I visited an inspection company that runs its own 3D scanning stations in aircraft and rail workshops, and repairs them itself. It wants a six-axis collaborative robot arm with a scanner, on an unpowered push cart. One person wheels it to a large panel, locks the wheels, and the arm goes from view to view. People work beside it. Between scans the same arm hands parts. Volume: 4,000 a year.

- Payload 10 kg at the tool flange, scanner and mount included.
- The wrist reaches points 1.0 m out from the cart's middle, 1.4 to 2.2 m above the floor, and returns to them within 0.1 mm.
- Up to 5 s between views.
- The cart stands loose; its wheels must stay down, also when the arm stops.
- If the supply fails at rest, the tool sinks 30 mm at most. A trapped person can push the stretched arm aside with 350 N.
- Views are taught by leading the tool by hand.
- The cart passes a 1.5 m gateway. Mass up to 150 kg, without control box or payload.
- Dusty halls, some splashes: IP54 for the arm. Two shifts a day, five years.
- Their control box rides along: 475 x 268 mm on the floor, 423 high, 15 kg, 48 V, 350 W in usual work, 13 A at most. It must come out without taking the frame apart.
- Their scanner: 296 x 77 x 68 mm, 0.9 kg, four M4 on 50 x 40 mm, with its own power-over-Ethernet cable.
- Tool flange to ISO 9409-1-50-4-M6. The foot must fit their other stands: four M8 on a 170 mm circle, two 8 mm pins.
- A failed joint is changed on site in two hours with hand tools.
- Works cost: 12,000 dollars, without scanner and control box.

**Design reasoning**

**How high, how long, how wide**

The farthest viewpoint fixes the arm and the cart together. I put the arm's foot on a 20 mm plate on a cart 1400 mm high, so the shoulder axis is at 1400 + 20 + 181 = 1601 mm. A point 1.0 m out and 2.2 m up is then √(1000² + 599²) = 1166 mm away. Links of 612.7 and 571.6 mm plus a wrist step of 119.9 mm reach 1304 mm. A bench-high cart of 900 mm would be handier, but the same point would be 1486 mm away and out of reach.

The width comes from tipping. The arm, stretched level with 10 kg and, to be safe, the scanner on top of that, pulls about 274 N m at the shoulder. The payload alone gives 10 x 9.81 x 1.352 = 133 N m with the flange turned outward; the rest is an estimate from the link masses. On a 1150 mm square cart the wheels can trail inward to 516 mm from the middle. Cart, arm and load of 145 kg then resist with 145 x 9.81 x 0.516 = 734 N m, 2.7 times the pull. A 700 mm cart of the same mass would have a factor of 1.5, which leaves little for a sudden stop. I take the wide cart, and also limit the shoulder to 30°/s on it, because a stop from its full 120°/s could lift two castors.

**One joint in three sizes**

Motors in the foot with belts would lighten the arm, but a broken belt would mean stripping it. The buyer repairs on site, so each axis is a closed module with gear, motor, brake, two encoders and drive board. Six different modules would fit the loads best. Three sizes cost less: one for base and shoulder, one for the elbow, and one used three times at the wrist.

A planetary gear is cheaper than a strain wave gear, but one arcminute of play moves the stretched wrist by 0.38 mm, and I have 0.1 mm. So it is strain wave gears at 101:1. The 18-bit encoder on each output resolves 2π/262,144 x 1304 = 0.03 mm at full reach.

| | Shoulder | Elbow | Wrist |
|---|---|---|---|
| Worst held load, estimated, N m | 274 | 128 | 24 |
| Gear, mean, N m | 281 | 140 | 51 |
| Motor x 101 x 0.7, N m | 304 | 170 | 35 |
| Rated, N m | 280 | 140 | 35 |

The shoulder has only 2% in hand and the elbow 9%, on estimated masses. The next gear would make the shoulder's barrel thicker than 150 mm, so first the links must be weighed, and lightened if they are over. The base motor lifts nothing on a level floor, but its bearing takes the same tilting moment, so the base uses the shoulder's module, with a softer clutch spring.

**Holding on, and letting go**

A full friction brake in each joint would hold without sag, but is thick and heavy. I use a sprung 3 mm pin that drops between the twelve arms of a star on the motor shaft. The pin engages within 30° of the motor, or 0.3° of the joint. With shoulder, elbow and first wrist all at their worst, the flange sinks about 12 mm and the scanner's outer end 17 mm. Six arms would double both, and 34 mm is more than the 30 allowed. Twelve still leave the pin more than 8 mm of room, but their roots narrow from 6.5 mm on the largest star to 4.5 mm on the smallest.

The star is squeezed between friction washers, so it slips when someone pushes hard. At the shoulder the spring gives 890 N x 2 faces x 0.15 x 15 mm x 101 = 405 N m. That is above the drive's 330 N m peak and below the gear's repeated peak of 433. But with 70% efficiency backward the gear feels 405 / 0.7 = 578 N m, and the smaller ones also pass their peaks. Their maker must say whether they bear that for a moment; if not, larger gears are needed. At the base the same spring would ask for a push of 311 N at 1304 mm, and 444 N if the gear is only 70% efficient when driven backward; the brief allows 350. At 1.6 m above the floor 444 N is also 710 N m, about enough to tip the cart. The base lifts nothing, so it has a softer spring: 500 N x 2 x 0.15 x 15 mm x 101 = 227 N m, which is a push of 174 N, or 249 N with that friction.

**Housings and connections**

A size 4 housing milled from solid would start as a block of about 11 kg and end near 1.7 kg. At 8,000 a year the cost aim rules that out. Pressure die casting would need a core that survives the injection, since the motor tube stands free inside the barrel and a port opens sideways. So the housings and the elbow's bent counterpart are A356, gravity die cast round sand cores, and machined only where something mates.

From foot to forearm, the links are held by split V-clamps with two M5 screws each and a dowel. A bolted flange is cheaper, but needs a ring of screws that a fitter must reach round the arm. The clamp sends the link's whole moment through a short neck, so the necks have a 1 mm root radius, except on the output flanges of stronger 7075, and in the castings they stand on an 8 mm end wall. I estimate at most 42 MPa there, in the counterpart, against about 60 that heat-treated A356 bears in fatigue; this is to be tested. A clamp's two necks take 15 mm of length, so the wrists use an 11 mm socket with six radial M4 screws and a key pin.

The links between are extruded 6063 tubes, 110 and 85 mm across with 2.5 mm walls, bonded to turned end rings. Welding would soften the tube and pull the ends out of true.

**Wires that twist**

Slip rings in six joints would cost too much. A jacketed cable is stiff in twist, and the smallest hollow shaft leaves only 7 mm inside its liner. I run loose fine-stranded PTFE wires, a power pair and a bus pair, from board to board, tied on both sides of each joint. Plugs at each board let a joint be taken out alone. Rubber rings cover the connections, PTFE rings close the running gaps, and foam gaskets seal the moulded PC-ABS caps.

**Tool end and scanner**

Hand guiding needs a force sensor, which sits between tool housing and tool flange; a soft gasket bridges the gap and carries very little of the load past it. The scanner hangs on a bent 8 mm aluminium bracket, and its cable is strapped outside the arm, with the spare length coiled on the cart. Routing it inside would mean opening every joint to change it.

**The cart**

A welded frame of 2 mm steel tube weighs about the same per metre as 45 mm slotted aluminium profile, and costs less, but a bent member has to be cut out. I choose the profile, with one central screw in each rail end. Three laser-cut 2 mm aluminium panels sit in the slots, and the fourth comes off on four knobs to let the box out. Panels of equally thick steel would add 45 kg and break the mass limit. A galvanised tray holds the box low down. Four bought castors, 80 kg each, lock wheel and swivel.

**Assembly**

Each joint is built on the bench: front bearing and stator first, then rotor, rear plate and brake, then gear and output flange from the front, and the board last. The cart's rails, tray and side panels slide down between the posts. The foot is bolted on, the modules follow outward, each with its wires led through and tied as it goes on, then the plugs are fitted and the caps close. For a repair, the fitter opens the joint's own cap, cuts the ties, pulls the plugs and undoes the connections on both sides. The plugs of the wires that run down a hollow shaft are fitted after threading, so their housings must come off first.

**Check against the brief**

- Payload 10 kg: not shown until the links are weighed, since shoulder and elbow hold it by estimate with under a tenth in hand, its centre at the flange; a load that reaches farther out must be lighter. 10 kg is already 98 N at rest, so a force sensor of 100 N would be past its range in any brisk lift. At full reach the base drive's 330 N m can press the load sideways with 330 / 1.304 = 253 N, and with its weight that makes √(253² + 98²) = 271 N. So the sensor is rated at 300 N and 30 N m, enough for 300 N at 100 mm from it. With the arm drawn in or the load farther out the drives could go past that, so the controller softens the ramps there. A stop by the brake pins can hit harder still, so the sensor's overload strength is to be tested.
- Reach: met, 1304 mm for 1166 needed. The elbow would strike the top rail if the upper arm dropped far, so the controller keeps it above the frame.
- Return within 0.1 mm: to be tested, also on the cart, whose rubber wheels give under the moving arm; if they spoil it, they must be harder.
- 5 s between views: 90° at the shoulder takes 3 s plus ramps; to be tested.
- Wheels down: met at rest, factor 2.7; stops are to be tested, the shoulder's at 30°/s and also the base's and elbow's at full speed. A joint that lifts a castor must be slowed.
- Sinking 30 mm: met by geometry, with 12 mm at the flange. The scanner's outer end can be 518 mm from the first wrist's axis, so it sinks (1702 + 1090 + 518) x 0.0052 = 17 mm. That leaves 13 mm for the last two wrists, the pin's drop time and any slip of the clutch as it catches the arm; these are to be tested, and so are the strength of the star's arms and the pin's drop between them.
- Push of 350 N: met by estimate, 249 N if the gear is 70% efficient when driven backward, and still under 350 N at 50%; to be tested. At 1.6 m above the floor 249 N is 398 N m on the cart, or √(398² + 274²) = 483 with the arm's own pull, against 734. The base's clutch doesn't hold against the drive's 330 N m, so a stop there counts on the motor being switched off, and after a supply failure the base swings on farther; how far must be worked out, and the base slowed if it endangers anyone. Both are to be tested. The shoulder needs its 890 N to hold the arm up, and the soft spring would slip there, so the two don't share a spare. At the base the shoulder's spring would ask for 444 N again, so neither joint may take the other's place. The soft spring is bright and the other black, and the housings, those of the spares too, are painted BASE ONLY or SHOULDER ONLY.
- Hand guiding: provided for; to be tested with heavy tools, which use up a third of the sensor's range, and with a light hand, which a sensor of 300 N may feel less well than one of 100 N.
- Gateway 1.5 m: met, 1304 mm over castor pedals turned outward, with the arm folded or turned along the way of travel.
- Mass 150 kg: met at 135 kg, of which the cart's 100 kg is an estimate.
- IP54 and five years: to be tested. The twisting wires are the weakest point; their life and the gears' must first be worked out.
- Control box: met, with a 480 x 273 mm tray behind the removable panel. The 350 W and the 13 A are to be tested.
- Scanner, flange and foot interfaces: met, with M4 on 50 x 40 mm, M6 on a 50 mm circle and M8 on 170 mm. The 8 mm pins are drawn on that last circle too, which the buyer must still confirm.
- Handing parts: not shown. The scanner's mount covers the flange, and no gripper is in the model; where one goes must be asked of the buyer.
- People beside it: not shown. Contact forces must be worked out and measured to ISO/TS 15066 before release.
- Joint change in two hours: to be tested.
- 12,000 dollars: not costed. Castings, three joint sizes and stock profile serve it.

design.py (build123d, millimetres) builds the pieces and their assembly, and ends with product, the parts list, where each made piece names the folder of its shop programs. Its other words: bodies: what moves as one, the first standing still; joins: how the copies of a body hold; joints: a tree, each at 0 in the pose drawn; stops: copies that meet at the end of a range; couples: gears, screws, belts and cables; order: each copy with the way it comes from, and how far; show: about six seconds of the product at work; yearly: how many are made in a year; spec: the ratings, loads, sizes and flows of such a product; drives: what moves each axis; tools: tool points with their payload; harnesses: wires and cables with their ends, holds and runs, cut to length; tolerances: datums, sizes and fits that matter, by piece. Part 1 of 4:

FILE: design.py
import functools
import math
from dataclasses import dataclass

from build123d import *


# ---- Axes
SHOULDER_HEIGHT, UPPER_ARM, FOREARM = 180.7, 612.7, 571.6
WRIST_OFFSET, WRIST_STEP, TOOL_LENGTH = 174.2, 119.9, 116.6
RATIO, FULL_TURN = 101, 360  # gears sold as 100 to 1 give 101 with the flexspline held
ELBOW_FOLD = 164  # the elbow module turns a full turn each way; its range is given up to where its own links meet
BASE_TURN, SHOULDER_LEAN, ELBOW_BEND, WRIST_1_TURN, WRIST_2_TURN, WRIST_3_TURN = 0, 44, -6, 30, -84, 200

# ---- Sizes that all joints share
EDGE, LEAD = 0.3, 0.5  # broken edges, lead-in chamfers
PILOT_PLAY, BOND_GAP, PRESS, BEARING_FIT, BEARING_BOND = 0.02, 0.03, 0.02, 0.005, 0.012  # a side; the rear bearing's journal is k5
CABLE_TUBE_WALL, CABLE_TUBE_BOND, TUBE_BEARING_WIDE = 2, 0.08, 4  # its root is bonded in the flange; its other end runs in a bearing under the encoder ring
LINER_WALL, LINER_OVER, LINER_ROOM = 0.5, 2, 0.7  # the liner stands out past flange and board, so that the wires touch neither
STOCK = 1.5  # machining stock of the castings
NECK, LIP_HIGH, LIP_ROOT, FLANK = 7.5, 3.5, 4.5, math.tan(math.radians(15))  # neck and lip of a clamped connection
NECK_ROOT, PORT_WALL = 1, 8  # the radius at the foot of a neck, and the cast end wall that carries the neck
PORT_PAD = 0.7  # width of the pad between that wall and a barrel, as a share of the barrel's radius
SPIGOT, SPIGOT_PLAY, DOWEL, DOWEL_LONG, DOWEL_DEEP = 3, 0.05, 5, 10, 6
CLAMP_WIDE, CLAMP_SPLIT, CLAMP_SEAT, CLAMP_SCREW, CLAMP_THREAD = 14, 2, 6, 5, 13
CLAMP_DRAW = 1  # it takes up 0.54 of width; each flank is gauged over balls to 0.05 either way, so the four stray 0.2 together
SOCKET_R, SOCKET_SEAT_R, SOCKET_LONG, SOCKET_SCREWS = 37.5, 43, 11, 6  # screwed wrist connection
SINK_D, WRIST_BORE_R, WRIST_THREAD, FLANGE_WEB = 9.6, 22.5, 10, 11
KEY_PIN, KEY_PIN_LONG, KEY_PIN_DEEP, KEY_SLOT, KEY_SLOT_DEEP = 3, 8, 4.5, 3.2, 6  # keys the wrist connections and the force sensor
BAND, BAND_STRETCH = 2, 0.7  # the flat rings are drawn as moulded, smaller than their seats
WEAR_COLLAR, WEAR_WALL, WEAR_LONG, RUNNING_GAP = 1.5, 2, 4, 0.2
GEAR_SCREWS, GEAR_PILOT, O_CORD, O_GROOVE, O_DEEP = 12, 2, 1.5, 2, 1.15
SEAL_WIDE, SEAL_BITE, BEARING_WIDE, AIR_GAP, MAGNET_OVER = 4, 0.1, 7, 0.6, 2
HUB_SHRINK, HUB_COLLAR = 0.035, 1.5  # the rotor hub is shrunk on, and stays tight when hot
PLATE_THICK, PLATE_PILOT, PLATE_FLOOR, PLATE_SCREWS, PLATE_THREAD = 14, 1.5, 9, 4, 9
NOTCH_WIDE, NOTCH_DEEP, RIB_WIDE, NOSE_FLAT = 12, 6.5, 8, 0.6
SHIM, STAR_THICK, STAR_TEETH, STAR_TOOTH = 1, 2, 12, 4
STAR_RIM, STAR_ROOT, STAR_ROOT_R, STAR_TIP, STAR_TIP_R = 0.5, 0.36, 0.1, 2.4, 1  # its arms start just outside the friction washers; their width and fillet there are shares of that radius
PIN_D, PIN_STROKE, SOLENOID_D, SOLENOID_HIGH, SOLENOID_FOOT, SOLENOID_EAR = 3, 2.5, 13, 11, 2, 8.5
POSTS, POST_LOW, POST_NOTCH, TIE_POST_TURN = 3, 12, 7.4, -20
BOARD_THICK, BOARD_PIN, BOARD_PIN_LONG, BOARD_PIN_HOLE, BOARD_PIN_TURNS = 1.6, 2, 20, 2.05, (165, 285)
BRIDGE_LONG, BRIDGE_WIDE, BRIDGE_X, BRIDGE_PITCH, GAP_PAD_LONG, GAP_PAD, GAP_PAD_ROOM = 76, 12, -5, 68, 59, 1, 0.85  # under the larger drives' switches
DISC_R, DISC_TRACK_R, DISC_THICK, READER_TURN = 16.5, 14.5, 0.7, (225, 315)
RING_HIGH, RING_THICK, RING_SCREW, RING_SCREW_LONG = 4.5, 3.3, 2, 4
PLUGS = {"J1": (-15, 0), "J2": (21, -7), "J3": (0, -13), "J4": (22.5, -16), "J5": (21, 4.5), "J6": (20, 17)}  # on the smallest drive board
LARGE_PLUGS = {**PLUGS, "J6": (22, -24)}
PLUG_HIGH = {"J1": 16.5, "J2": 16.5, "J3": 8.5, "J4": 8.5, "J5": 16.5, "J6": 7.5}
TOOL_PLUGS = {"J1": (-4, 18), "J3": (-4, -15), "J5": (14, 0), "J6": (8, 14)}
CAP_WALL, CAP_FLOOR, CAP_TILT, CAP_BEAD, CAP_POCKET_R, CAP_GAP = 2.4, 2, 3, 3, 3.7, 0.5
CAP_PAD, CAP_PAD_WIDE, CAP_PAD_HIGH = 0.6, 0.6, 0.55  # the raised field on its tall side: height, share of the radius, share of that side
GASKET, GASKET_FREE, GASKET_IN, GASKET_WIDE = 2, 3, 0.8, 3.5  # foam, drawn free; the cap squeezes it by a third
NYLON_M3, WASHER_M8 = (3.2, 7, 0.5), (8.4, 16, 1.6)  # bore, outside, thickness
CAP_ROWS = [(0, 1), (0.25, 0.992), (0.5, 0.976), (0.7, 0.952), (0.85, 0.91), (0.95, 0.84), (1, 0.72)]  # share of height, share of radius
PITCH = {2: 0.4, 3: 0.5, 4: 0.7, 5: 0.8, 6: 1, 8: 1.25, 12: 1.75}
CLEAR = {3: 3.4, 4: 4.5, 5: 5.5, 6: 6.6, 8: 9}
HEAD = {3: 5.5, 4: 7, 5: 8.5, 6: 10, 8: 13}
COUNTERBORE = {3: 6, 4: 7.5, 5: 9, 8: 15}
KEY = {3: 2.5, 4: 3, 5: 4, 6: 5, 8: 6}


@dataclass(eq=False)
class Coupling:
    """A connection that a split V-clamp draws together."""
    neck_r: float
    pilot_r: float
    dowel_r: float

    def __post_init__(self):
        self.lip_r = self.neck_r + LIP_HIGH
        self.screw_r = self.lip_r + CLAMP_DRAW + 5
        self.clamp_r = self.screw_r + 5.5


LARGE, MEDIUM, SMALL = Coupling(58, 43, 51), Coupling(43, 31, 37), Coupling(31.5, 23, 27.5)


@dataclass(eq=False)
class JointSize:
    """A joint module. Its z runs from the output to the cap, its x out of the side port."""
    name: str
    r: float  # barrel
    wall: float
    boss_r: float  # side port
    blend: float
    out: float  # output's mating face
    port: float  # side port's mating face
    rim: float  # cap seam, on the axis
    slant: float
    top: float  # of the cap
    coupling: Coupling | None
    gear: int  # strain wave size
    gear_torque: tuple  # the mean and the repeated peak that it bears
    gear_r: float
    pitch_r: float
    spline_r: float
    spline_wide: float
    roller_wide: float
    brim: float
    screw: int
    outer_circle_r: float
    inner_circle_r: float
    flange_thick: float
    flange_screw: int
    gear_grams: int
    stator_r: float
    stack: float
    winding: float
    gap_r: float
    slots: tuple  # and poles
    rotor_bore_r: float
    hub_r: float | None  # bore of the larger rotors' aluminium hub
    motor_grams: tuple
    motor_torque: float
    journal_r: float
    nose_r: float
    shaft_bore_r: float
    seal_r: float
    nose_seal: tuple  # shaft radius, seat radius, width
    tube_r: float
    tube_end_r: float
    shim_r: float
    clutch_spring: tuple  # thickness, fitted height, newtons, free height
    bearing_spring: tuple  # thickness, fitted height, newtons
    circlip: tuple  # thickness, groove diameter
    pin_r: float
    post_r: float
    post_high: int
    bridge_y: float | None  # of the heat bridge
    spread: float  # of the board's layout
    amps: int  # in a motor phase at rated torque
    rated: int
    peak: int
    speed: int

    def __post_init__(self):
        self.bore_r = self.r - self.wall
        self.skirt = -self.out + (NECK if self.coupling else 0)
        self.mouth = self.skirt + WEAR_COLLAR
        self.boss_face = self.port - (NECK if self.coupling else SOCKET_LONG)
        self.boss_inside = self.boss_face - (PORT_WALL if self.coupling else self.wall)
        self.port_bore_r = self.coupling.pilot_r if self.coupling else SOCKET_R
        self.spline_z = -self.out + self.flange_thick
        self.head_z = self.spline_z - self.screw - 3
        self.roller_z = self.spline_z + self.spline_wide
        self.seat = self.roller_z + self.roller_wide + self.brim
        self.web = 2 * self.screw
        self.gear_screw = round(self.roller_wide + self.brim + self.web)
        self.bearing_r = self.journal_r + 6
        self.front_bearing = self.seat + SEAL_WIDE + 1
        self.hub_top = self.front_bearing + BEARING_WIDE
        self.stack_z = max(self.hub_top + 4.5, self.seat + self.web + self.winding + 1.5)
        self.plate_z = self.stack_z + self.stack + self.winding + PLATE_PILOT + 1
        self.rear_bearing = self.plate_z - PLATE_PILOT
        self.plate_screw_r = self.stator_r + 4.5
        self.brake_z = self.plate_z + PLATE_FLOOR
        self.circlip_z = self.brake_z + 2 * SHIM + STAR_THICK + self.clutch_spring[1]
        self.plate_top = self.plate_z + PLATE_THICK
        self.shaft_end = self.plate_top + 6
        self.nose_z = self.spline_z + 1
        self.nose_pocket = self.spline_z - self.nose_seal[2]
        self.nose_tip = self.nose_pocket + 0.5
        self.nose_shoulder = self.roller_z + 5
        self.board_z = self.plate_top + POST_LOW
        self.tube_end = self.shaft_end + RING_HIGH
        self.tube_bore_r = self.tube_r - CABLE_TUBE_WALL
        self.tube_bearing_r = self.shaft_bore_r + 1
        self.tube_bearing = self.shaft_end - TUBE_BEARING_WIDE
        self.tube_start = self.spline_z - FLANGE_WEB + 1.5
        self.plate_r = self.post_r + 5
        self.board_r = self.post_r + 4.5
        self.board_flat, self.board_ear = math.ceil(27 * self.spread), round(12 * self.spread)
        self.plugs = {ref: (x * self.spread, y * self.spread) for ref, (x, y) in (LARGE_PLUGS if self.bridge_y else PLUGS).items()}
        self.brake_side = -1 if self.bridge_y else 1
        self.post_top = self.plate_top + self.post_high


# Rated torque is what the gear bears as a mean, or less; the motors give 304, 170 and 35 N m through a gear of 70% efficiency.
SIZE_4 = JointSize("Size 4", r=75, wall=4, boss_r=73.5, blend=12, out=90, port=90, rim=58, slant=18, top=94, coupling=LARGE,
                   gear=32, gear_torque=(281, 433), gear_r=71, pitch_r=40.5, spline_r=55, spline_wide=14, roller_wide=26, brim=4,
                   screw=5, outer_circle_r=66, inner_circle_r=50, flange_thick=14, flange_screw=30, gear_grams=2940,
                   stator_r=57.5, stack=25, winding=6.5, gap_r=43.5, slots=(24, 28), rotor_bore_r=36, hub_r=18, motor_grams=(549, 370, 367), motor_torque=4.3,
                   journal_r=15, nose_r=12.5, shaft_bore_r=9.5, seal_r=18.5, nose_seal=(11, 14, 4), tube_r=8, tube_end_r=7.5,
                   shim_r=17.5, clutch_spring=(0.8, 1.1, 890, 1.9), bearing_spring=(0.5, 2, 75), circlip=(1.2, 23.9),
                   pin_r=33, post_r=61, post_high=45, bridge_y=33, spread=1.5, amps=15, rated=280, peak=330, speed=120)
SIZE_3 = JointSize("Size 3", r=59, wall=4, boss_r=58, blend=10, out=69, port=73, rim=46, slant=18, top=79, coupling=MEDIUM,
                   gear=25, gear_torque=(140, 204), gear_r=55, pitch_r=32, spline_r=42.5, spline_wide=10, roller_wide=19, brim=3,
                   screw=4, outer_circle_r=51, inner_circle_r=38.5, flange_thick=13, flange_screw=25, gear_grams=1310,
                   stator_r=42.5, stack=23, winding=5.5, gap_r=31.5, slots=(18, 20), rotor_bore_r=25.5, hub_r=15.5, motor_grams=(291, 170, 191), motor_torque=2.4,
                   journal_r=12.5, nose_r=10, shaft_bore_r=8, seal_r=16, nose_seal=(9, 12, 4), tube_r=7, tube_end_r=6,
                   shim_r=14, clutch_spring=(0.6, 0.9, 500, 1.5), bearing_spring=(0.4, 1.8, 60), circlip=(1.2, 19),
                   pin_r=28, post_r=46, post_high=30, bridge_y=24, spread=1.25, amps=12, rated=140, peak=150, speed=180)
SIZE_2 = JointSize("Size 2", r=45, wall=3.5, boss_r=44, blend=9, out=54.5, port=WRIST_STEP - 54.5, rim=35, slant=17, top=69, coupling=None,
                   gear=17, gear_torque=(51, 70), gear_r=40, pitch_r=21.6, spline_r=30, spline_wide=7.5, roller_wide=16, brim=3,
                   screw=3, outer_circle_r=37, inner_circle_r=27, flange_thick=5, flange_screw=20, gear_grams=570,
                   stator_r=30, stack=10, winding=4.5, gap_r=21.5, slots=(18, 20), rotor_bore_r=16.5, hub_r=None, motor_grams=(95, 45, 54), motor_torque=0.5,
                   journal_r=10, nose_r=8.5, shaft_bore_r=6.5, seal_r=14, nose_seal=(7.5, 10.5, 3), tube_r=6, tube_end_r=5,
                   shim_r=12, clutch_spring=(0.45, 0.75, 220, 1.15), bearing_spring=(0.4, 1.6, 50), circlip=(1, 16.2),
                   pin_r=24, post_r=33, post_high=35, bridge_y=None, spread=1, amps=3, rated=35, peak=56, speed=180)
SIZES = SIZE_4, SIZE_3, SIZE_2
BASE_CLUTCH_SPRING = 0.6, SIZE_4.clutch_spring[1], 500, 1.76  # softer, so that a trapped person can push the arm aside; never for the shoulder. The housings are painted BASE ONLY and SHOULDER ONLY, which is not drawn

# ---- Links
SHOULDER_OFFSET = SIZE_4.port + SIZE_4.out
ELBOW_OFFSET = SHOULDER_OFFSET - WRIST_OFFSET + WRIST_STEP  # between the planes of upper arm and forearm
BEND_X, BEND_Z, BEND_WALL = 60, ELBOW_OFFSET - SIZE_3.out - NECK, 4  # the counterpart sweeps about this corner
BEND_R, BEND_END = (SIZE_3.boss_r, 47), PORT_WALL
UPPER_TUBE_R, FORE_TUBE_R, TUBE_WALL = 55, 42.5, 2.5
TUBE_LAP, TUBE_BOND, RING_WALL = 20, 0.2, 3  # bonded end rings; they cure in a jig that holds their pilots and pin holes true within 0.05
TUBE_RIB, TUBE_RIB_HIGH = 6, 2  # inside each tube; it clocks both rings by a slot in their laps
TIE_MOUNT, TIE_MOUNT_IN = (16, 8, 4), 90  # stuck on the rib, a hand's reach from each end
SHOULDER_FLARE, ELBOW_FLARE, ROOT_FLARE, WRIST_FLARE = 26, 8, 12, 6
UPPER_TUBE = UPPER_ARM - SIZE_4.port - SIZE_3.port - 2 * NECK - SHOULDER_FLARE - ELBOW_FLARE
FORE_TUBE = FOREARM - BEND_X - SIZE_2.port - 2 * NECK - ROOT_FLARE - WRIST_FLARE

# ---- Foot: 190 across, four M8 on a circle of 170, two 8 mm pins
FOOT_R, FOOT_HIGH, FOOT_RIM, FOOT_CONE, FOOT_BORE_R = 95, SHOULDER_HEIGHT - SIZE_4.out, 14, 72, 69
FOOT_CIRCLE_R, FOOT_HOLE, FOOT_POCKET, FOOT_PIN, FOOT_PIN_DEEP, FOOT_SLOT = 85, 8.5, 22, 8, 9, 3
FOOT_FLARE = 35  # of each flank of a bolt pocket
INLET_Z, INLET_X, INLET_THREAD, INLET_SPOT = 36, 80, 20, 30
FOOT_ROOF, EARTH_AT, EARTH_DEEP, EARTH_LUG = FOOT_HIGH - NECK - 5, (25, 44), 9.5, 0.8  # the earth screw
FOOT_TIE_AT = 47, -17  # the post that the wires are tied to

# ---- Tool end, from the wrist's mating face; the flange is ISO 9409-1-50-4-M6
TOOL_END, TOOL_R, TOOL_BODY = TOOL_LENGTH - SIZE_2.out, 44, 49.5
TOOL_GAP, TOOL_GASKET, TOOL_THREAD = 1, 1.5, 11
TOOL_FLOOR, SENSOR_Z, SENSOR_R, SENSOR_THICK, SENSOR_OUTER_R, SENSOR_INNER_R, SENSOR_CLOCK = 32, 37, 35, 12, 30, 20, 22.5
SENSOR_LIVE_R, SENSOR_RELIEF = 25, 1  # the housing keeps clear of the measuring side and its screw heads
TOOL_BOARD_R, TOOL_BOARD_FLAT, TOOL_POST_R, TOOL_POST, TOOL_WAY_R = 34, 26, 29, 5, 5
TOOL_SOCKET_Z, TOOL_FLAT_X, TOOL_FLAT_WIDE = 23, 42, 14
ISO_CIRCLE_R, ISO_BOSS_R, ISO_RECESS_R, ISO_BOSS_HIGH, ISO_DEEP, ISO_PIN = 25, 31.5, 15.75, 6.5, 6.2, 6

# ---- Scanner and its mount
SCANNER = 296, 77, 68
SCANNER_SHIFT, SCANNER_HOLES, SCANNER_SOCKET_X = 136, (50, 40), 205
SPACER_R, SPACER_THICK, MOUNT_THICK, MOUNT_REACH, MOUNT_WIDE = 44, 20, 8, 174, 70
MOUNT_FLAT, MOUNT_BEND, MOUNT_BEND_R, MOUNT_SINK, MOUNT_PIN_HOLE = 50, 35, 12, 13.8, 6.1
STRAP_WIDE, STRAP_THICK, STRAP_EYE, SCAN_CABLE = 16, 2, 10, 6
FORE_STRAPS, UPPER_STRAP = (465, 190), 305  # from the elbow and from the shoulder
COIL_X, COIL_R, COIL_TURNS, COIL_FREE = 450, 115, 5, 4  # the spare cable rests on a beam and the right rail
WRIST_LOOP_R, CART_STRAPS = 95, (-55, -165)

# ---- Cart of 45 x 45 profile with 10 mm slots
CART, CART_HIGH, PROFILE = 1150, 1400, 45
SLOT, SLOT_LIP, SLOT_DEEP, SLOT_ROOM, SLOT_FLOOR, CORE_D, CORNER_VOID = 10.2, 4.5, 13.5, 20, 10.5, 10.2, 6.5
RAIL = CART - 2 * PROFILE
POST_AT = (CART - PROFILE) / 2
RAIL_GAP, UNDER_RAILS, BEAM_AT = 20, 265, 110
TOP_RAIL_Z = CART_HIGH - PROFILE / 2
PANEL_RAIL_Z = TOP_RAIL_Z - PROFILE - RAIL_GAP
LOW_RAIL_Z = UNDER_RAILS + PROFILE / 2
STRUT = POST_AT - BEAM_AT - PROFILE
PANEL_THICK, PANEL_IN, ACCESS_D, END_THREAD, END_CAP, STRIP_WALL, STRIP_MOUTH = 2, 11, 9, 28, 3, 1.2, 1.5
OPENING = PANEL_RAIL_Z - LOW_RAIL_Z - PROFILE
LEVEL_STRIP, UPRIGHT_STRIP = RAIL + 2 * SLOT_DEEP - 0.4, OPENING - 0.4
ARM_PLATE, ARM_PLATE_THICK, ARM_PLATE_PITCH = 2 * BEAM_AT + PROFILE, 20, 105
SHELF_LONG, SHELF_THICK, SHELF_PITCH = 560, 3, 520
TRAY, TRAY_LIP, TRAY_TAB, TRAY_SLIT = (480, 273), 40, 120, 4  # its lips hold the control box of 475 x 268
SERVICE_PANEL, KNOB_PITCH, GRIP, GRIP_AT = (RAIL - 4, OPENING + 2 * PROFILE - 6), 760, (110, 30), (250, 300)  # the back panel comes off for the box
CASTOR_D, CASTOR_WIDE, CASTOR_HIGH, CASTOR_TRAIL, CASTOR_HEAD, CASTOR_CUP = 100, 32, 128, 36, 50, 5
CASTOR_SHEET, CASTOR_STEM, CASTOR_STEM_LONG, CASTOR_HUB, CASTOR_AXLE, CASTOR_PEDAL, CASTOR_TURN = 2.5, 12, 25, 36, 8, 98, 62

UP, DOWN = (Align.CENTER, Align.CENTER, Align.MIN), (Align.CENTER, Align.CENTER, Align.MAX)
FLIP, SIDEWAYS = Rot(180, 0, 0), Rot(0, 90, 0)


# ---- Sketch helpers
def chamfered(corners):
    """A closed outline of (r, z); a third number chamfers that corner."""
    points = []
    for before, corner, after in zip(corners[-1:] + corners[:-1], corners, corners[1:] + corners[:1]):
        if len(corner) == 2:
            points.append(corner)
            continue
        for other in before, after:
            share = corner[2] / math.dist(corner[:2], other[:2])
            points.append((corner[0] + share * (other[0] - corner[0]), corner[1] + share * (other[1] - corner[1])))
    return points


def section(corners, place=Location()):
    """The half section of a round piece, ready to revolve about the z of its place."""
    with BuildSketch(Plane.XZ) as sketch:
        with BuildLine():
            Polyline(chamfered(corners), close=True)
        make_face()
    return place * sketch.sketch


def band(inner, outer, low, high):
    return [(inner, low), (outer, low), (outer, high), (inner, high)]


def turned(corners):
    with BuildPart() as piece:
        revolve(section(corners), Axis.Z)
    return piece.part


def circle_of(radius, count, start=0):
    """The (x, y) of a bolt circle."""
    return [(radius * math.cos(math.radians(start + 360 * k / count)), radius * math.sin(math.radians(start + 360 * k / count))) for k in range(count)]


def at_height(points, z):
    return [Pos(x, y, z) for x, y in points]


def radial_places(radius, z):
    """The screws of a wrist connection, each with its z outward."""
    return [Rot(0, 0, 360 * (k + 0.5) / SOCKET_SCREWS) * Pos(radius, 0, z) * SIDEWAYS for k in range(SOCKET_SCREWS)]


def key_place(face=0):
    """The floor of the key pin's hole in a wrist spigot, with z outward."""
    return Pos(SOCKET_R - KEY_PIN_DEEP, 0, face - KEY_SLOT_DEEP / 2) * SIDEWAYS


def lip(c, face=0):
    """From a clamped connection's mating face over its lip to the end of its neck."""
    return [(c.lip_r, face, EDGE), (c.lip_r, face + LIP_ROOT - LIP_HIGH * FLANK), (c.neck_r, face + LIP_ROOT), (c.neck_r, face + NECK)]


def neck_root(piece, c, place=Location()):
    """The edge where a clamped connection's neck meets the shoulder behind it."""
    return piece.edges().sort_by_distance((place * Pos(0, c.neck_r, NECK)).position)[0]


def spigot(c, face=0):
    """The pilot that stands out of a clamped connection's male side."""
    return [(c.pilot_r - RING_WALL, face - SPIGOT, EDGE), (c.pilot_r - SPIGOT_PLAY, face - SPIGOT, LEAD), (c.pilot_r - SPIGOT_PLAY, face)]


def wrist_spigot(face=0):
    end = face - SOCKET_LONG + LEAD
    return [(WRIST_BORE_R, end, LEAD), (SOCKET_R - PILOT_PLAY, end, LEAD), (SOCKET_R - PILOT_PLAY, face)]


# ---- Housings and caps
def port_place(j):
    """The side port's mating face, with z into the housing."""
    return Pos(j.port, 0, 0) * Rot(0, -90, 0)


WRIST_SOCKET = port_place(SIZE_2) * Rot(0, 0, 180)  # with x toward its key slot


def seam_plane(j, above=0):
    return Plane(Pos(0, 0, j.rim) * Rot(0, -j.slant, 0)).offset(above)


def port_outside(c, boss_r):
    """The turned outside of a port, from its mating face to the shoulder of its boss."""
    if c:
        return [*lip(c), (boss_r, NECK)]
    return [(SOCKET_SEAT_R, 0, EDGE), (SOCKET_SEAT_R, SOCKET_LONG), (boss_r, SOCKET_LONG)]


def port_stock(c, boss_r):
    """A port's end as cast."""
    r, long = (c.lip_r + STOCK, NECK) if c else (boss_r, SOCKET_LONG)
    shoulder = [(r, long - STOCK), (boss_r - 0.2, long - STOCK), (boss_r - 0.2, long)] if c else [(r, long)]
    return [(0, -STOCK), (r, -STOCK), *shoulder, (0, long)]


def port_cut(c, boss_r):
    """What the lathe takes off a port."""
    bore, outside = c.pilot_r if c else SOCKET_R, port_outside(c, boss_r)
    deep = outside[-1][1] + 5.5
    return [(0, deep), (bore, deep), (bore, 0, LEAD), *outside, (boss_r, -10), (0, -10)]


@functools.cache
def housing_skin(j):
    """The T of barrel and side boss, with stock on mouth, seam and port."""
    with BuildPart() as skin:
        Cylinder(j.r, 4 * j.r, rotation=(0, 0, 180))
        with Locations(SIDEWAYS):
            Cylinder(j.boss_r, 2 * j.r, align=UP)
        fillet([e for e in skin.edges() if e.geom_type not in (GeomType.LINE, GeomType.CIRCLE)], j.blend)
        split(bisect_by=Plane.YZ.offset(j.boss_face), keep=Keep.BOTTOM)
        split(bisect_by=Plane.XY.offset(j.mouth - STOCK), keep=Keep.TOP)
        split(bisect_by=seam_plane(j, STOCK), keep=Keep.BOTTOM)
        revolve(section(port_stock(j.coupling, j.boss_r), port_place(j)), Axis.X)
    return skin.part


@functools.cache
def housing_room(j):
    """The cored inside: gear chamber, motor tube, the room round it and the way to the side port"""
    floor, tube_top = j.seat + j.web, j.plate_z + STOCK
    pocket_r, hub_r, way_r = j.stator_r - STOCK, j.bearing_r + 4, j.seal_r - 1 - STOCK
    with BuildPart() as room:
        revolve(section([(0, j.mouth - STOCK), (j.gear_r - STOCK, j.mouth - STOCK), (j.gear_r - STOCK, j.seat), (j.bore_r, j.seat), (j.bore_r, 2 * j.r), (0, 2 * j.r)], Rot(0, 0, 180)), Axis.Z)
        with BuildPart() as side:
            revolve(section([(0, 0), (j.boss_r - j.wall, 0), (j.boss_r - j.wall, j.boss_inside, 2), (j.port_bore_r - STOCK, j.boss_inside),
                             (j.port_bore_r - STOCK, j.port + 10), (0, j.port + 10)], SIDEWAYS), Axis.X)
            with Locations((0, 0, floor)):  # the barrel runs on round the gear
                Cylinder(j.r, 2 * j.r, rotation=(0, 0, 180), align=DOWN, mode=Mode.SUBTRACT)
                if j.coupling:  # a pad joins it to the port's end wall
                    Box(2 * j.boss_inside, PORT_PAD * j.r, 2 * j.r, align=DOWN, mode=Mode.SUBTRACT)
        # web, bearing hub and motor tube
        revolve(section([(way_r, j.seat - STOCK), (j.r - 1, j.seat - STOCK), (j.r - 1, floor), (j.stator_r + j.wall + 1, floor, 1.5), (j.stator_r + j.wall, tube_top), (pocket_r, tube_top),
                         (pocket_r, floor, 1.5), (hub_r + 0.5, floor, 1), (hub_r, j.hub_top), (way_r, j.hub_top)], Rot(0, 0, 180)), Axis.Z, mode=Mode.SUBTRACT)
        with BuildSketch(Plane.XY.offset(floor)):  # ribs that take the rear plate's screws
            with PolarLocations(j.plate_screw_r, PLATE_SCREWS, 45):
                Circle(RIB_WIDE / 2)
                Rectangle(j.plate_screw_r - j.stator_r, RIB_WIDE, align=(Align.MAX, Align.CENTER))
                Rectangle(j.bore_r + 1 - j.plate_screw_r, RIB_WIDE, align=(Align.MIN, Align.CENTER))
        extrude(amount=tube_top - floor, mode=Mode.SUBTRACT)
        with Locations((j.stator_r, 0, j.plate_z - NOTCH_DEEP)):  # notch for the motor's leads
            Box(NOTCH_WIDE, NOTCH_WIDE, 2 * NOTCH_DEEP, align=UP)
    return room.part


def gear_bore(j):
    """Mouth, gear seat and seal seat."""
    lead_in = [(j.bore_r, j.roller_z), (j.gear_r, j.roller_z + 3)] if j.gear_r < j.bore_r else []
    return [(j.bore_r, j.mouth, LEAD), *lead_in, (j.gear_r, j.seat), (j.seal_r, j.seat, LEAD), (j.seal_r, j.seat + SEAL_WIDE), (j.seal_r - 1, j.seat + SEAL_WIDE)]


def motor_bore(j):
    """Front bearing seat, stator seat and the rear plate's face."""
    return [(j.seal_r - 1, j.front_bearing), (j.bearing_r + BEARING_BOND, j.front_bearing), (j.bearing_r + BEARING_BOND, j.hub_top - LEAD), (j.bearing_r + LEAD, j.hub_top), (j.bearing_r + LEAD, j.stack_z),
            (j.stator_r + BOND_GAP, j.stack_z), (j.stator_r + BOND_GAP, j.plate_z, LEAD), (j.plate_screw_r + 5, j.plate_z), (j.plate_screw_r + 5, j.plate_z + 2 * STOCK)]


def make_housing(j):
    c = j.coupling
    with BuildPart() as housing:
        add(housing_skin(j))
        add(housing_room(j), mode=Mode.SUBTRACT)
        split(bisect_by=seam_plane(j), keep=Keep.BOTTOM)
        revolve(section([(0, j.mouth - 5), (j.port, j.mouth - 5), (j.port, j.mouth), *gear_bore(j), *motor_bore(j), (0, j.plate_z + 2 * STOCK)], Rot(0, 0, 180)), Axis.Z, mode=Mode.SUBTRACT)
        revolve(section(port_cut(c, j.r + j.blend), port_place(j)), Axis.X, mode=Mode.SUBTRACT)
        with Locations(at_height(circle_of(j.outer_circle_r, GEAR_SCREWS), j.seat)):  # gear screws
            Cylinder(j.screw / 2, j.web + 2, align=UP, mode=Mode.SUBTRACT)
        with Locations(at_height(circle_of(j.plate_screw_r, PLATE_SCREWS, 45), j.plate_z)):  # rear plate screws
            Cylinder(1.5, 9, align=DOWN, mode=Mode.SUBTRACT)
        if c:
            fillet(neck_root(housing, c, port_place(j)), NECK_ROOT)
            with Locations(port_place(j) * Pos(c.dowel_r, 0, 0)):
                Cylinder(DOWEL / 2, DOWEL_DEEP, align=UP, mode=Mode.SUBTRACT)
        else:
            with Locations([port_place(j) * p for p in radial_places(SOCKET_SEAT_R, SOCKET_LONG / 2)]):
                CounterSinkHole(CLEAR[4] / 2, SINK_D / 2, 8, 90)
            with Locations(WRIST_SOCKET * Pos(SOCKET_R + 3, 0, 0)):  # slot for the key pin
                Box(10, KEY_SLOT, KEY_SLOT_DEEP, align=UP, mode=Mode.SUBTRACT)
    return housing.part


def cap_dome(j, wall=0):
    """The cap's outside, or with a wall its inside: round in plan, from the slanted seam to a nearly level top."""
    seam = j.rim + GASKET / math.cos(math.radians(j.slant))
    rows = [(-0.1, 1.003)] + CAP_ROWS
    with BuildPart() as dome:
        for k, (high, wide) in enumerate(rows):
            before, after = rows[max(k - 1, 0)], rows[min(k + 1, len(rows) - 1)]
            lean = math.atan2((before[1] - after[1]) * j.r, (after[0] - before[0]) * (j.top - seam))
            drop = wall if high == 1 else wall * math.sin(lean)
            tilt = j.slant + (CAP_TILT - j.slant) * high
            with BuildSketch(Pos(0, 0, seam + (j.top - seam) * high - drop) * Rot(0, -tilt, 0)):
                r = j.r * wide - wall * math.cos(lean)
                Ellipse(r / math.cos(math.radians(tilt)), r)
        loft()
    return dome.part


def seam_outline(j, r):
    """Where a cylinder about the axis meets the slanted seam."""
    with BuildSketch() as outline:
        Ellipse(r / math.cos(math.radians(j.slant)), r)
    return outline.sketch


def over_seam(j, gap):
    """The seam's place, lifted along the axis until it leaves that gap."""
    return Pos(0, 0, gap / math.cos(math.radians(j.slant))) * seam_plane(j).location


def post_points(j):
    return circle_of(j.post_r, POSTS, 60)


def pocket_outlines(j, r, z):
    """The cap's three screw pockets, open to its side."""
    with BuildSketch(Plane.XY.offset(z)) as pockets:
        with PolarLocations(j.r, POSTS, 60):
            SlotCenterToCenter(2 * (j.r - j.post_r), 2 * r)
    return pockets.sketch


@functools.cache
def cap_outside(j):
    low = j.rim - j.r * math.tan(math.radians(j.slant))
    with BuildPart() as outside:
        with BuildSketch(Plane.YZ):  # raised field
            with Locations((0, low)):
                Trapezoid(CAP_PAD_WIDE * j.r, CAP_PAD_HIGH * (j.top - low), 88, align=(Align.CENTER, Align.MIN))
        extrude(amount=-2 * j.r)
        add(cap_dome(j, -CAP_PAD), mode=Mode.INTERSECT)
        add(cap_dome(j))
        split(bisect_by=seam_plane(j, GASKET + 1), keep=Keep.TOP)
        extrude(over_seam(j, CAP_GAP) * seam_outline(j, j.r + 0.7), CAP_BEAD, dir=(0, 0, 1))  # bead along the seam
        extrude(pocket_outlines(j, CAP_POCKET_R, j.post_top + CAP_FLOOR), 20, taper=-2, mode=Mode.SUBTRACT)
        with Locations(at_height(post_points(j), j.post_top)):
            Cylinder(CLEAR[3] / 2, CAP_FLOOR, align=UP, mode=Mode.SUBTRACT)
    return outside.part


@functools.cache
def cap_inside(j):
    with BuildPart() as inside:
        add(cap_dome(j, CAP_WALL))
        extrude(over_seam(j, GASKET) * seam_outline(j, j.r - GASKET_IN + 0.3), GASKET, dir=(0, 0, -1))  # rebate for the gasket
        extrude(pocket_outlines(j, CAP_POCKET_R + 1.5, j.post_top), 20, taper=-2, mode=Mode.SUBTRACT)  # bosses round the pockets
    return inside.part


def make_cap(j):
    with BuildPart() as cap:
        add(cap_outside(j))
        add(cap_inside(j), mode=Mode.SUBTRACT)
    return cap.part


def make_cap_gasket(j):
    with BuildPart() as gasket:
        extrude(seam_outline(j, j.r - GASKET_IN), GASKET_FREE)
        extrude(seam_outline(j, j.r - GASKET_IN - GASKET_WIDE), GASKET_FREE, mode=Mode.SUBTRACT)
    return gasket.part


# ---- Connections
def clamp_profile(c):
    bore, bottom, half = c.neck_r + CLAMP_DRAW, c.lip_r + CLAMP_DRAW, CLAMP_WIDE / 2
    mouth, root = LIP_ROOT - (bore - c.neck_r) * FLANK, LIP_ROOT - (bottom - c.neck_r) * FLANK
    return [(bore, -half, EDGE), (c.clamp_r, -half, EDGE), (c.clamp_r, half, EDGE), (bore, half, EDGE), (bore, mouth), (bottom, root), (bottom, -root), (bore, -mouth)]


def make_clamp_half(c):
    """Two alike make a clamp: each has a screw pocket in one end and a thread in the other"""
    with BuildPart() as half:
        revolve(section(clamp_profile(c), Rot(0, 0, -90)), Axis.Z)
        split(bisect_by=Plane.ZX.offset(CLAMP_SPLIT), keep=Keep.TOP)
        with BuildSketch(Pos(c.screw_r + CLAMP_SCREW, CLAMP_SEAT, 0) * Rot(-90, 0, 0)):
            SlotCenterToCenter(2 * CLAMP_SCREW, COUNTERBORE[CLAMP_SCREW])
        extrude(amount=c.clamp_r, mode=Mode.SUBTRACT)
        with Locations(Pos(c.screw_r, 0, 0) * Rot(-90, 0, 0)):
            Cylinder(CLEAR[CLAMP_SCREW] / 2, CLAMP_SEAT, align=UP, mode=Mode.SUBTRACT)
        with Locations(Pos(-c.screw_r, 0, 0) * Rot(-90, 0, 0)):
            Cylinder(CLAMP_SCREW / 2, CLAMP_THREAD, align=UP, mode=Mode.SUBTRACT)
    return half.part


def flat_ring_profile(c):
    """It fills its groove, so that at a turning seam its edge runs on the wear ring."""
    seat, low, high = (c.clamp_r, -NECK, NECK) if c else (SOCKET_SEAT_R, 0, SOCKET_LONG)
    return band(seat - BAND_STRETCH, seat - BAND_STRETCH + BAND, low - RUNNING_GAP, high + RUNNING_GAP)


def make_flat_ring(c):
    return turned(flat_ring_profile(c))


def wear_ring_profile(j):
    bore, face = j.bore_r - WEAR_WALL + RUNNING_GAP, j.skirt + RUNNING_GAP
    return [(bore, face), (j.r - 0.5, face), (j.r - 0.5, j.mouth), (j.bore_r + 2 * PRESS, j.mouth), (j.bore_r + 2 * PRESS, j.mouth + WEAR_LONG, LEAD), (bore, j.mouth + WEAR_LONG)]


def make_wear_ring(j):
    return turned(wear_ring_profile(j))


# ---- Foot and links
def foot_profile():
    neck = [(r, FOOT_HIGH - z, *rest) for r, z, *rest in port_outside(LARGE, SIZE_4.boss_r)]
    return [(FOOT_BORE_R + 6, 0, LEAD), (FOOT_R, 0, LEAD), (FOOT_R, FOOT_RIM), (SIZE_4.boss_r, FOOT_CONE), *neck[::-1], (LARGE.pilot_r, FOOT_HIGH, LEAD),
            (LARGE.pilot_r, FOOT_ROOF, LEAD), (FOOT_BORE_R, FOOT_ROOF, 3), (FOOT_BORE_R, FOOT_RIM)]


def foot_pocket_flank(long):
    """A point on the flank of a bolt pocket, so far from its round end."""
    return tuple((Pos(FOOT_CIRCLE_R, 0, 0) * Rot(0, 0, FOOT_FLARE) * Pos(long, FOOT_POCKET / 2, 0)).position)[:2]


def make_foot():
    near, far = foot_pocket_flank(0), foot_pocket_flank(30)
    with BuildSketch() as pocket:
        with BuildLine():
            flanks = Polyline(near, far, (far[0], -far[1]), (near[0], -near[1]))
            ThreePointArc(flanks @ 1, (FOOT_CIRCLE_R - FOOT_POCKET / 2, 0), near)
        make_face()
    with BuildPart() as foot:
        revolve(section(foot_profile(), Rot(0, 0, 180)), Axis.Z)
        fillet(neck_root(foot, LARGE, Pos(0, 0, FOOT_HIGH) * FLIP), NECK_ROOT)
        with BuildSketch(Plane.XY.offset(FOOT_RIM)):  # bolt pockets
            with PolarLocations(0, 4, 45):
                add(pocket.sketch)
        extrude(amount=FOOT_CONE, mode=Mode.SUBTRACT)
        with PolarLocations(FOOT_CIRCLE_R, 4, 45):
            Cylinder(FOOT_HOLE / 2, FOOT_RIM, align=UP, mode=Mode.SUBTRACT)
        with BuildSketch():  # hole and slot for the locating pins
            with Locations((0, FOOT_CIRCLE_R)):
                Circle(FOOT_PIN / 2)
            with Locations((0, -FOOT_CIRCLE_R)):
                SlotCenterToCenter(FOOT_SLOT, FOOT_PIN, 90)
        extrude(amount=FOOT_PIN_DEEP, mode=Mode.SUBTRACT)
        with Locations(Pos(INLET_X, 0, INLET_Z) * SIDEWAYS):  # seat of the arm's connector
            Cylinder(INLET_SPOT / 2, 20, align=UP, mode=Mode.SUBTRACT)
            Cylinder(INLET_THREAD / 2, 20, align=DOWN, mode=Mode.SUBTRACT)
        with Locations((LARGE.dowel_r, 0, FOOT_HIGH)):
            Cylinder(DOWEL / 2, DOWEL_DEEP, align=DOWN, mode=Mode.SUBTRACT)
        with Locations((*EARTH_AT, FOOT_ROOF)):
            Cylinder(2, EARTH_DEEP, align=UP, mode=Mode.SUBTRACT)
        with Locations((*FOOT_TIE_AT, FOOT_ROOF)):
            Cylinder(1.5, PLATE_THREAD, align=UP, mode=Mode.SUBTRACT)
    return foot.part


def end_ring_profile(c, tube_r, flare):
    """A tube's end ring: the male side of a connection, a flare to the tube and a bonded lap inside it."""
    lap_r = tube_r - TUBE_WALL - TUBE_BOND
    if c:
        start, collar_r, face = [*spigot(c), *lip(c)], c.clamp_r + 1, NECK
    else:
        start, collar_r, face = wrist_spigot(), SIZE_2.boss_r, 0
    bore_r, end = start[0][0], face + flare
    return [*start, (collar_r, face, EDGE), (collar_r, face + flare / 4), (tube_r, end - 1), (tube_r, end), (lap_r, end), (lap_r, end + TUBE_LAP, 1),
            (lap_r - RING_WALL, end + TUBE_LAP, EDGE), (lap_r - RING_WALL, face + 4, 2), (bore_r, face + 4, LEAD)]


SHOULDER_RING, ELBOW_RING = (LARGE, UPPER_TUBE_R, SHOULDER_FLARE), (MEDIUM, UPPER_TUBE_R, ELBOW_FLARE)
ROOT_RING, WRIST_RING = (SMALL, FORE_TUBE_R, ROOT_FLARE), (None, FORE_TUBE_R, WRIST_FLARE)


def lap_end(c, flare):
    return (NECK if c else 0) + flare + TUBE_LAP


def make_end_ring(c, tube_r, flare):
    with BuildPart() as ring:
        revolve(section(end_ring_profile(c, tube_r, flare), Rot(0, 0, 180)), Axis.Z)
        with Locations((tube_r - TUBE_WALL - RING_WALL / 2, 0, lap_end(c, flare))):
            Box(2 * RING_WALL, TUBE_RIB + 2 * TUBE_BOND, TUBE_LAP, align=DOWN, mode=Mode.SUBTRACT)
        if c:
            fillet(neck_root(ring, c), NECK_ROOT)
            with Locations((c.dowel_r, 0, 0)):
                Cylinder(DOWEL / 2, DOWEL_DEEP, align=UP, mode=Mode.SUBTRACT)
        else:
            with Locations(radial_places(SOCKET_R, -SOCKET_LONG / 2)):
                Cylinder(2, WRIST_THREAD, align=DOWN, mode=Mode.SUBTRACT)
            with Locations(key_place()):
                Cylinder(KEY_PIN / 2, KEY_PIN_DEEP, align=UP, mode=Mode.SUBTRACT)
    return ring.part


def tube_section(r):
    with BuildSketch() as sketch:
        Circle(r)
        Circle(r - TUBE_WALL, mode=Mode.SUBTRACT)
        with Locations((r - TUBE_WALL, 0)):
            RectangleRounded(2 * TUBE_RIB_HIGH, TUBE_RIB, LEAD)
    return sketch.sketch


def make_tube(r, length):
    with BuildPart() as tube:
        extrude(tube_section(r), length)
    return tube.part


COUNTERPART_PORTS = (MEDIUM, Pos(0, 0, BEND_Z + NECK) * FLIP, Axis.Z), (SMALL, Pos(BEND_X + NECK, 0, 0) * Rot(0, -90, 0), Axis.X)


@functools.cache
def counterpart_bend(wall=0):
    """A quarter bend that narrows from the elbow to the forearm."""
    with BuildPart() as bend:
        for angle in range(0, 91, 15):
            share = math.sin(math.radians(angle)) ** 2
            with BuildSketch(Pos(BEND_X, 0, BEND_Z) * Rot(0, -angle, 0) * Pos(-BEND_X + (BEND_X - BEND_Z) * share, 0, 0)):
                Circle(BEND_R[0] + (BEND_R[1] - BEND_R[0]) * share - wall)
        loft()
    return bend.part


def counterpart_skin():
    with BuildPart() as skin:
        add(counterpart_bend())
        for (c, place, axis), r in zip(COUNTERPART_PORTS, BEND_R):
            revolve(section(port_stock(c, r), place), axis)
    return skin.part


def counterpart_room():
    with BuildPart() as room:
        add(counterpart_bend(BEND_WALL))
        split(bisect_by=Plane.XY.offset(BEND_Z - BEND_END), keep=Keep.BOTTOM)
        split(bisect_by=Plane.YZ.offset(BEND_X - BEND_END), keep=Keep.BOTTOM)
        for c, place, axis in COUNTERPART_PORTS:
            revolve(section(band(0, c.pilot_r - STOCK, -10, NECK + BEND_END + 1), place), axis)
    return room.part


def make_elbow_counterpart():
    with BuildPart() as counterpart:
        add(counterpart_skin())
        add(counterpart_room(), mode=Mode.SUBTRACT)
        for (c, place, axis), r in zip(COUNTERPART_PORTS, BEND_R):
            revolve(section(port_cut(c, r + 1), place), axis, mode=Mode.SUBTRACT)
            fillet(neck_root(counterpart, c, place), NECK_ROOT)
            with Locations(place * Pos(c.dowel_r, 0, 0)):
                Cylinder(DOWEL / 2, DOWEL_DEEP, align=UP, mode=Mode.SUBTRACT)
    return counterpart.part


# ---- Tool end
def tool_housing_profile():
    return [(SOCKET_R, 0, LEAD), *port_outside(None, TOOL_R), (TOOL_R, TOOL_BODY, LEAD), (TOOL_R - 3, TOOL_BODY, EDGE), (TOOL_R - 3, SENSOR_Z + 2), (SENSOR_R + PILOT_PLAY, SENSOR_Z + 2, LEAD),
            (SENSOR_R + PILOT_PLAY, SENSOR_Z), (SENSOR_LIVE_R, SENSOR_Z), (SENSOR_LIVE_R, SENSOR_Z - SENSOR_RELIEF),
            (2 * TOOL_WAY_R, SENSOR_Z - SENSOR_RELIEF, LEAD), (2 * TOOL_WAY_R, TOOL_FLOOR, LEAD), (SOCKET_R, TOOL_FLOOR)]


def tool_post_points():
    return circle_of(TOOL_POST_R, 4)[1:]


SENSOR_PINS = Pos(SENSOR_OUTER_R, 0, SENSOR_Z), Rot(0, 0, SENSOR_CLOCK + 45) * Pos(SENSOR_INNER_R, 0, SENSOR_Z + SENSOR_THICK)  # to housing and flange


def make_tool_housing():
    with BuildPart() as housing:
        revolve(section(tool_housing_profile(), Rot(0, 0, 180)), Axis.Z)
        with Locations(radial_places(SOCKET_SEAT_R, SOCKET_LONG / 2)):
            CounterSinkHole(CLEAR[4] / 2, SINK_D / 2, 8, 90)
        with Locations((SOCKET_R + 3, 0, 0)):  # slot for the key pin
            Box(10, KEY_SLOT, KEY_SLOT_DEEP, align=UP, mode=Mode.SUBTRACT)
        with Locations(SENSOR_PINS[0]):
            Cylinder(KEY_PIN / 2, SENSOR_Z - TOOL_FLOOR, align=DOWN, mode=Mode.SUBTRACT)
        with Locations(Pos(TOOL_FLAT_X, 0, TOOL_SOCKET_Z) * SIDEWAYS):  # flat and thread for the M8 tool socket
            Box(TOOL_FLAT_WIDE, TOOL_R, 5, align=UP, mode=Mode.SUBTRACT)
            Cylinder(4, 8, align=DOWN, mode=Mode.SUBTRACT)
        with Locations(at_height(circle_of(SENSOR_OUTER_R, 4, 45), TOOL_FLOOR)):
            Cylinder(CLEAR[4] / 2, SENSOR_Z - TOOL_FLOOR, align=UP, mode=Mode.SUBTRACT)
        with Locations(at_height(tool_post_points(), TOOL_FLOOR)):
            Cylinder(1.5, SENSOR_Z - TOOL_FLOOR, align=UP, mode=Mode.SUBTRACT)
    return housing.part


def tool_flange_profile():
    back, step = SENSOR_Z + SENSOR_THICK, TOOL_END - ISO_BOSS_HIGH
    return [(0, back - 2), (10 - PILOT_PLAY, back - 2, LEAD), (10 - PILOT_PLAY, back), (SENSOR_R, back, EDGE), (SENSOR_R, TOOL_BODY + TOOL_GAP), (TOOL_R, TOOL_BODY + TOOL_GAP, EDGE), (TOOL_R, step, 1.5),
            (ISO_BOSS_R, step), (ISO_BOSS_R, TOOL_END, LEAD), (ISO_RECESS_R, TOOL_END, LEAD), (ISO_RECESS_R, TOOL_END - ISO_DEEP), (0, TOOL_END - ISO_DEEP)]


def make_tool_flange():
    """ISO 9409-1-50-4-M6."""
    with BuildPart() as flange:
        revolve(section(tool_flange_profile()), Axis.Z)
        with Locations(at_height(circle_of(ISO_CIRCLE_R, 4, 45), TOOL_END)):
            Cylinder(3, TOOL_THREAD, align=DOWN, mode=Mode.SUBTRACT)
        with Locations((ISO_CIRCLE_R, 0, TOOL_END)):
            Cylinder(ISO_PIN / 2, ISO_DEEP, align=DOWN, mode=Mode.SUBTRACT)
        with Locations(at_height(circle_of(SENSOR_INNER_R, 4, SENSOR_CLOCK), SENSOR_Z + SENSOR_THICK)):  # screws from the sensor
            Cylinder(2, 10, align=UP, mode=Mode.SUBTRACT)
        with Locations(SENSOR_PINS[1]):
            Cylinder(KEY_PIN / 2, KEY_PIN_DEEP, align=UP, mode=Mode.SUBTRACT)
    return flange.part


TOOL_GASKET_R = SENSOR_R, TOOL_R - LEAD


def make_tool_gasket():
    """Soft enough to leave the flange's load to the sensor"""
    return turned(band(*TOOL_GASKET_R, 0, TOOL_GASKET))


# ---- Scanner, from the face of the tool flange
def spacer_profile():
    pilot = ISO_RECESS_R - PILOT_PLAY
    return [(10, -4, EDGE), (pilot, -4, LEAD), (pilot, 0), (SPACER_R, 0, 1), (SPACER_R, SPACER_THICK, 1), (10, SPACER_THICK, EDGE)]


def make_scanner_spacer():
    """Mates with ISO 9409-1-50-4-M6; the flange's pin runs through it into the bracket."""
    with BuildPart() as spacer:
        revolve(section(spacer_profile()), Axis.Z)
        with PolarLocations(ISO_CIRCLE_R, 4, 45):
            Cylinder(CLEAR[6] / 2, SPACER_THICK, align=UP, mode=Mode.SUBTRACT)
        with Locations((ISO_CIRCLE_R, 0, 0)):
            Cylinder(ISO_PIN / 2, SPACER_THICK, align=UP, mode=Mode.SUBTRACT)
    return spacer.part


def scanner_points():
    return [(SCANNER_SHIFT + a * SCANNER_HOLES[0] / 2, b * SCANNER_HOLES[1] / 2) for a in (-1, 1) for b in (-1, 1)]


MOUNT_ARM = Pos(MOUNT_FLAT, 0, MOUNT_THICK + MOUNT_BEND_R) * Rot(0, -MOUNT_BEND, 0) * Pos(0, 0, -MOUNT_BEND_R)  # the face that the scanner lies on

def make_scanner_bracket():
    with BuildPart() as bracket:
        with BuildSketch():
            Circle(SPACER_R)
            Rectangle(MOUNT_FLAT, MOUNT_WIDE, align=(Align.MIN, Align.CENTER))
        extrude(amount=MOUNT_THICK)
        revolve(bracket.faces().sort_by(Axis.X)[-1], Axis((MOUNT_FLAT, 0, MOUNT_THICK + MOUNT_BEND_R), (0, -1, 0)), MOUNT_BEND)
        with BuildSketch(MOUNT_ARM) as arm:
            Rectangle(MOUNT_REACH, MOUNT_WIDE, align=(Align.MIN, Align.CENTER))
            fillet(arm.vertices().group_by(Axis.X)[-1], MOUNT_BEND_R)
            with Locations(scanner_points()):
                Circle(CLEAR[4] / 2, mode=Mode.SUBTRACT)
        extrude(amount=-MOUNT_THICK)
        with Locations(at_height(circle_of(ISO_CIRCLE_R, 4, 45), MOUNT_THICK)):
            CounterSinkHole(CLEAR[6] / 2, MOUNT_SINK / 2, MOUNT_THICK, 90)
        with Locations((ISO_CIRCLE_R, 0, 0)):  # for the flange's pin
            Cylinder(MOUNT_PIN_HOLE / 2, MOUNT_THICK, align=UP, mode=Mode.SUBTRACT)
    return bracket.part


def scanner_window_places():
    return [Pos(SCANNER_SHIFT + side * 115, 0, SCANNER[2] - 3) for side in (-1, 1)]  # 230 mm baseline


def make_scanner():
    long, wide, high = SCANNER
    with BuildPart() as scanner:
        with BuildSketch(Plane.XZ):
            with Locations((SCANNER_SHIFT, high / 2)):
                RectangleRounded(long, high, 16)
        extrude(amount=wide / 2, both=True)
        fillet(scanner.faces().filter_by(Axis.Y).edges(), 10)
        with Locations(scanner_window_places()):
            Cylinder(15, 3, align=UP, mode=Mode.SUBTRACT)
        with Locations(scanner_points()):
            Cylinder(2, 10, align=UP, mode=Mode.SUBTRACT)
        with Locations((SCANNER_SOCKET_X, 0, 0)):  # M12 X-coded socket
            Cylinder(6, 9, align=UP, mode=Mode.SUBTRACT)
    return scanner.part


def make_scanner_window():
    return turned(band(0, 15, 0, 2))


def make_scanner_plug():
    """Angled M12 X-coded plug."""
    with BuildPart() as plug:
        revolve(section([(0, 8), (6, 8, LEAD), (6, 0), (8, 0), (8, -12), (9, -12), (9, -34, 3), (0, -34)]), Axis.Z)
        with Locations(Pos(0, 0, -24) * Rot(0, -90, 0)):
            Cone(7.5, 5, 36, align=UP)
    return plug.part


def make_cable_strap(r, corner=None):
    """Round a tube, or with a corner radius round a square bar."""
    def loop(out, mode):
        return RectangleRounded(2 * (r + out), 2 * (r + out), corner + out, mode=mode) if corner else Circle(r + out, mode=mode)

    with BuildPart() as strap:
        with BuildSketch():
            loop(STRAP_THICK, Mode.ADD)
            with Locations((r + STRAP_EYE - 2, 0)):
                RectangleRounded(2 * STRAP_EYE, 16, 5)
            loop(-0.5, Mode.SUBTRACT)  # drawn tight
            with Locations((r + STRAP_EYE, 0)):
                Circle(SCAN_CABLE / 2, mode=Mode.SUBTRACT)
        extrude(amount=STRAP_WIDE / 2, both=True)
    return strap.part


def make_tie_mount():
    long, wide, high = TIE_MOUNT
    with BuildPart() as mount:
        Box(long, wide, 1.5, align=UP)
        Box(long / 2, wide, high, align=UP)
        with Locations((0, 0, 1.5)):
            Box(3.2, wide, 1.5, align=UP, mode=Mode.SUBTRACT)
    return mount.part


# ---- Inside a joint: made pieces
def output_flange_profile(j):
    c, face = j.coupling, -j.out
    start = [*spigot(c, face), *lip(c, face)] if c else wrist_spigot(face)
    skirt_r, rim, web = j.bore_r - WEAR_WALL, j.spline_z + GEAR_PILOT, j.spline_z - FLANGE_WEB
    return [*start, (skirt_r, j.skirt, EDGE), (skirt_r, rim, LEAD), (j.spline_r + PILOT_PLAY, rim, LEAD), (j.spline_r + PILOT_PLAY, j.spline_z), (j.nose_seal[1], j.spline_z, LEAD), (j.nose_seal[1], j.nose_pocket),
            (j.tube_r + CABLE_TUBE_BOND, j.nose_pocket, LEAD), (j.tube_r + CABLE_TUBE_BOND, j.tube_start), (j.tube_r - 1, j.tube_start), (j.tube_r - 1, web, LEAD), (start[0][0], web)]


def flange_points(j):
    return circle_of(j.inner_circle_r, GEAR_SCREWS, 180 / GEAR_SCREWS)


def make_output_flange(j):
    with BuildPart() as flange:
        revolve(section(output_flange_profile(j), Rot(0, 0, 180)), Axis.Z)
        with Locations(at_height(flange_points(j), j.head_z)):
            Cylinder(COUNTERBORE[j.screw] / 2, 20, align=DOWN, mode=Mode.SUBTRACT)
            Cylinder(CLEAR[j.screw] / 2, j.spline_z - j.head_z, align=UP, mode=Mode.SUBTRACT)
        if j.coupling:
            with Locations((j.coupling.dowel_r, 0, -j.out)):
                Cylinder(DOWEL / 2, DOWEL_DEEP, align=UP, mode=Mode.SUBTRACT)
        else:
            with Locations(radial_places(SOCKET_R, -j.out - SOCKET_LONG / 2)):
                Cylinder(2, WRIST_THREAD, align=DOWN, mode=Mode.SUBTRACT)
            with Locations(key_place(-j.out)):
                Cylinder(KEY_PIN / 2, KEY_PIN_DEEP, align=UP, mode=Mode.SUBTRACT)
    return flange.part


def cable_tube_profile(j):
    seat_r, shoulder = j.tube_end_r - BEARING_FIT, j.tube_bearing - 1
    return [(j.tube_bore_r, j.tube_start), (j.tube_r, j.tube_start), (j.tube_r, shoulder), (seat_r, shoulder), (seat_r, j.tube_end, EDGE), (j.tube_bore_r, j.tube_end, EDGE)]


def make_cable_tube(j):
    return turned(cable_tube_profile(j))


def liner_ends(j):
    return j.spline_z - FLANGE_WEB - LINER_OVER, j.board_z + BOARD_THICK + LINER_OVER


def make_liner(j):
    return turned(band(j.tube_bore_r - LINER_WALL, j.tube_bore_r - BOND_GAP, *liner_ends(j)))


def rotor_seat(j):
    """Radius and both ends."""
    return j.rotor_bore_r - PILOT_PLAY, j.stack_z - MAGNET_OVER, j.stack_z + j.stack + MAGNET_OVER


def motor_shaft_profile(j):
    journal_r, collar_r, nose_r, (seat_r, low, high) = j.journal_r + BEARING_FIT, j.journal_r + 1.5, j.nose_r - BEARING_BOND, rotor_seat(j)
    seat_r, shoulder_r = j.hub_r + HUB_SHRINK if j.hub_r else seat_r, (j.hub_r or j.rotor_bore_r) + 1
    groove_r, groove_low, groove_high = j.circlip[1] / 2, j.circlip_z - 0.1, j.circlip_z + j.circlip[0]
    land_r, front_r, pocket_r = j.nose_seal[0], j.journal_r - BEARING_BOND, j.tube_bearing_r + BEARING_BOND
    return [(j.shaft_bore_r, j.nose_tip), (land_r, j.nose_tip, EDGE), (land_r, j.nose_z), (nose_r, j.nose_z, LEAD), (nose_r, j.nose_shoulder),
            (front_r, j.nose_shoulder, LEAD), (front_r, j.hub_top), (collar_r, j.hub_top),
            (collar_r, j.hub_top + 1), (shoulder_r, j.hub_top + 1), (shoulder_r, low), (seat_r, low), (seat_r, high, LEAD), (collar_r, high), (collar_r, j.rear_bearing),
            (journal_r, j.rear_bearing), (journal_r, j.brake_z, EDGE), (j.nose_r - PILOT_PLAY, j.brake_z), (j.nose_r - PILOT_PLAY, groove_low), (groove_r, groove_low), (groove_r, groove_high),
            (j.nose_r - PILOT_PLAY, groove_high), (j.nose_r - PILOT_PLAY, j.shaft_end, EDGE), (pocket_r, j.shaft_end, EDGE), (pocket_r, j.tube_bearing), (j.shaft_bore_r, j.tube_bearing)]


def make_motor_shaft(j):
    with BuildPart() as shaft:
        revolve(section(motor_shaft_profile(j), Rot(0, 0, 180)), Axis.Z)
        with Locations((j.nose_r - NOSE_FLAT, 0, j.nose_z)):  # the flat that drives the wave generator
            Box(2, j.nose_r * 2, j.nose_shoulder - j.nose_z, align=(Align.MIN, Align.CENTER, Align.MIN), mode=Mode.SUBTRACT)
    return shaft.part


def rotor_hub_profile(j):
    seat_r, low, high = rotor_seat(j)
    return [(j.hub_r, low, EDGE), (seat_r, low, LEAD), (seat_r, high), (j.rotor_bore_r + 1, high), (j.rotor_bore_r + 1, high + HUB_COLLAR), (j.hub_r, high + HUB_COLLAR)]


def make_rotor_hub(j):
    return turned(rotor_hub_profile(j))
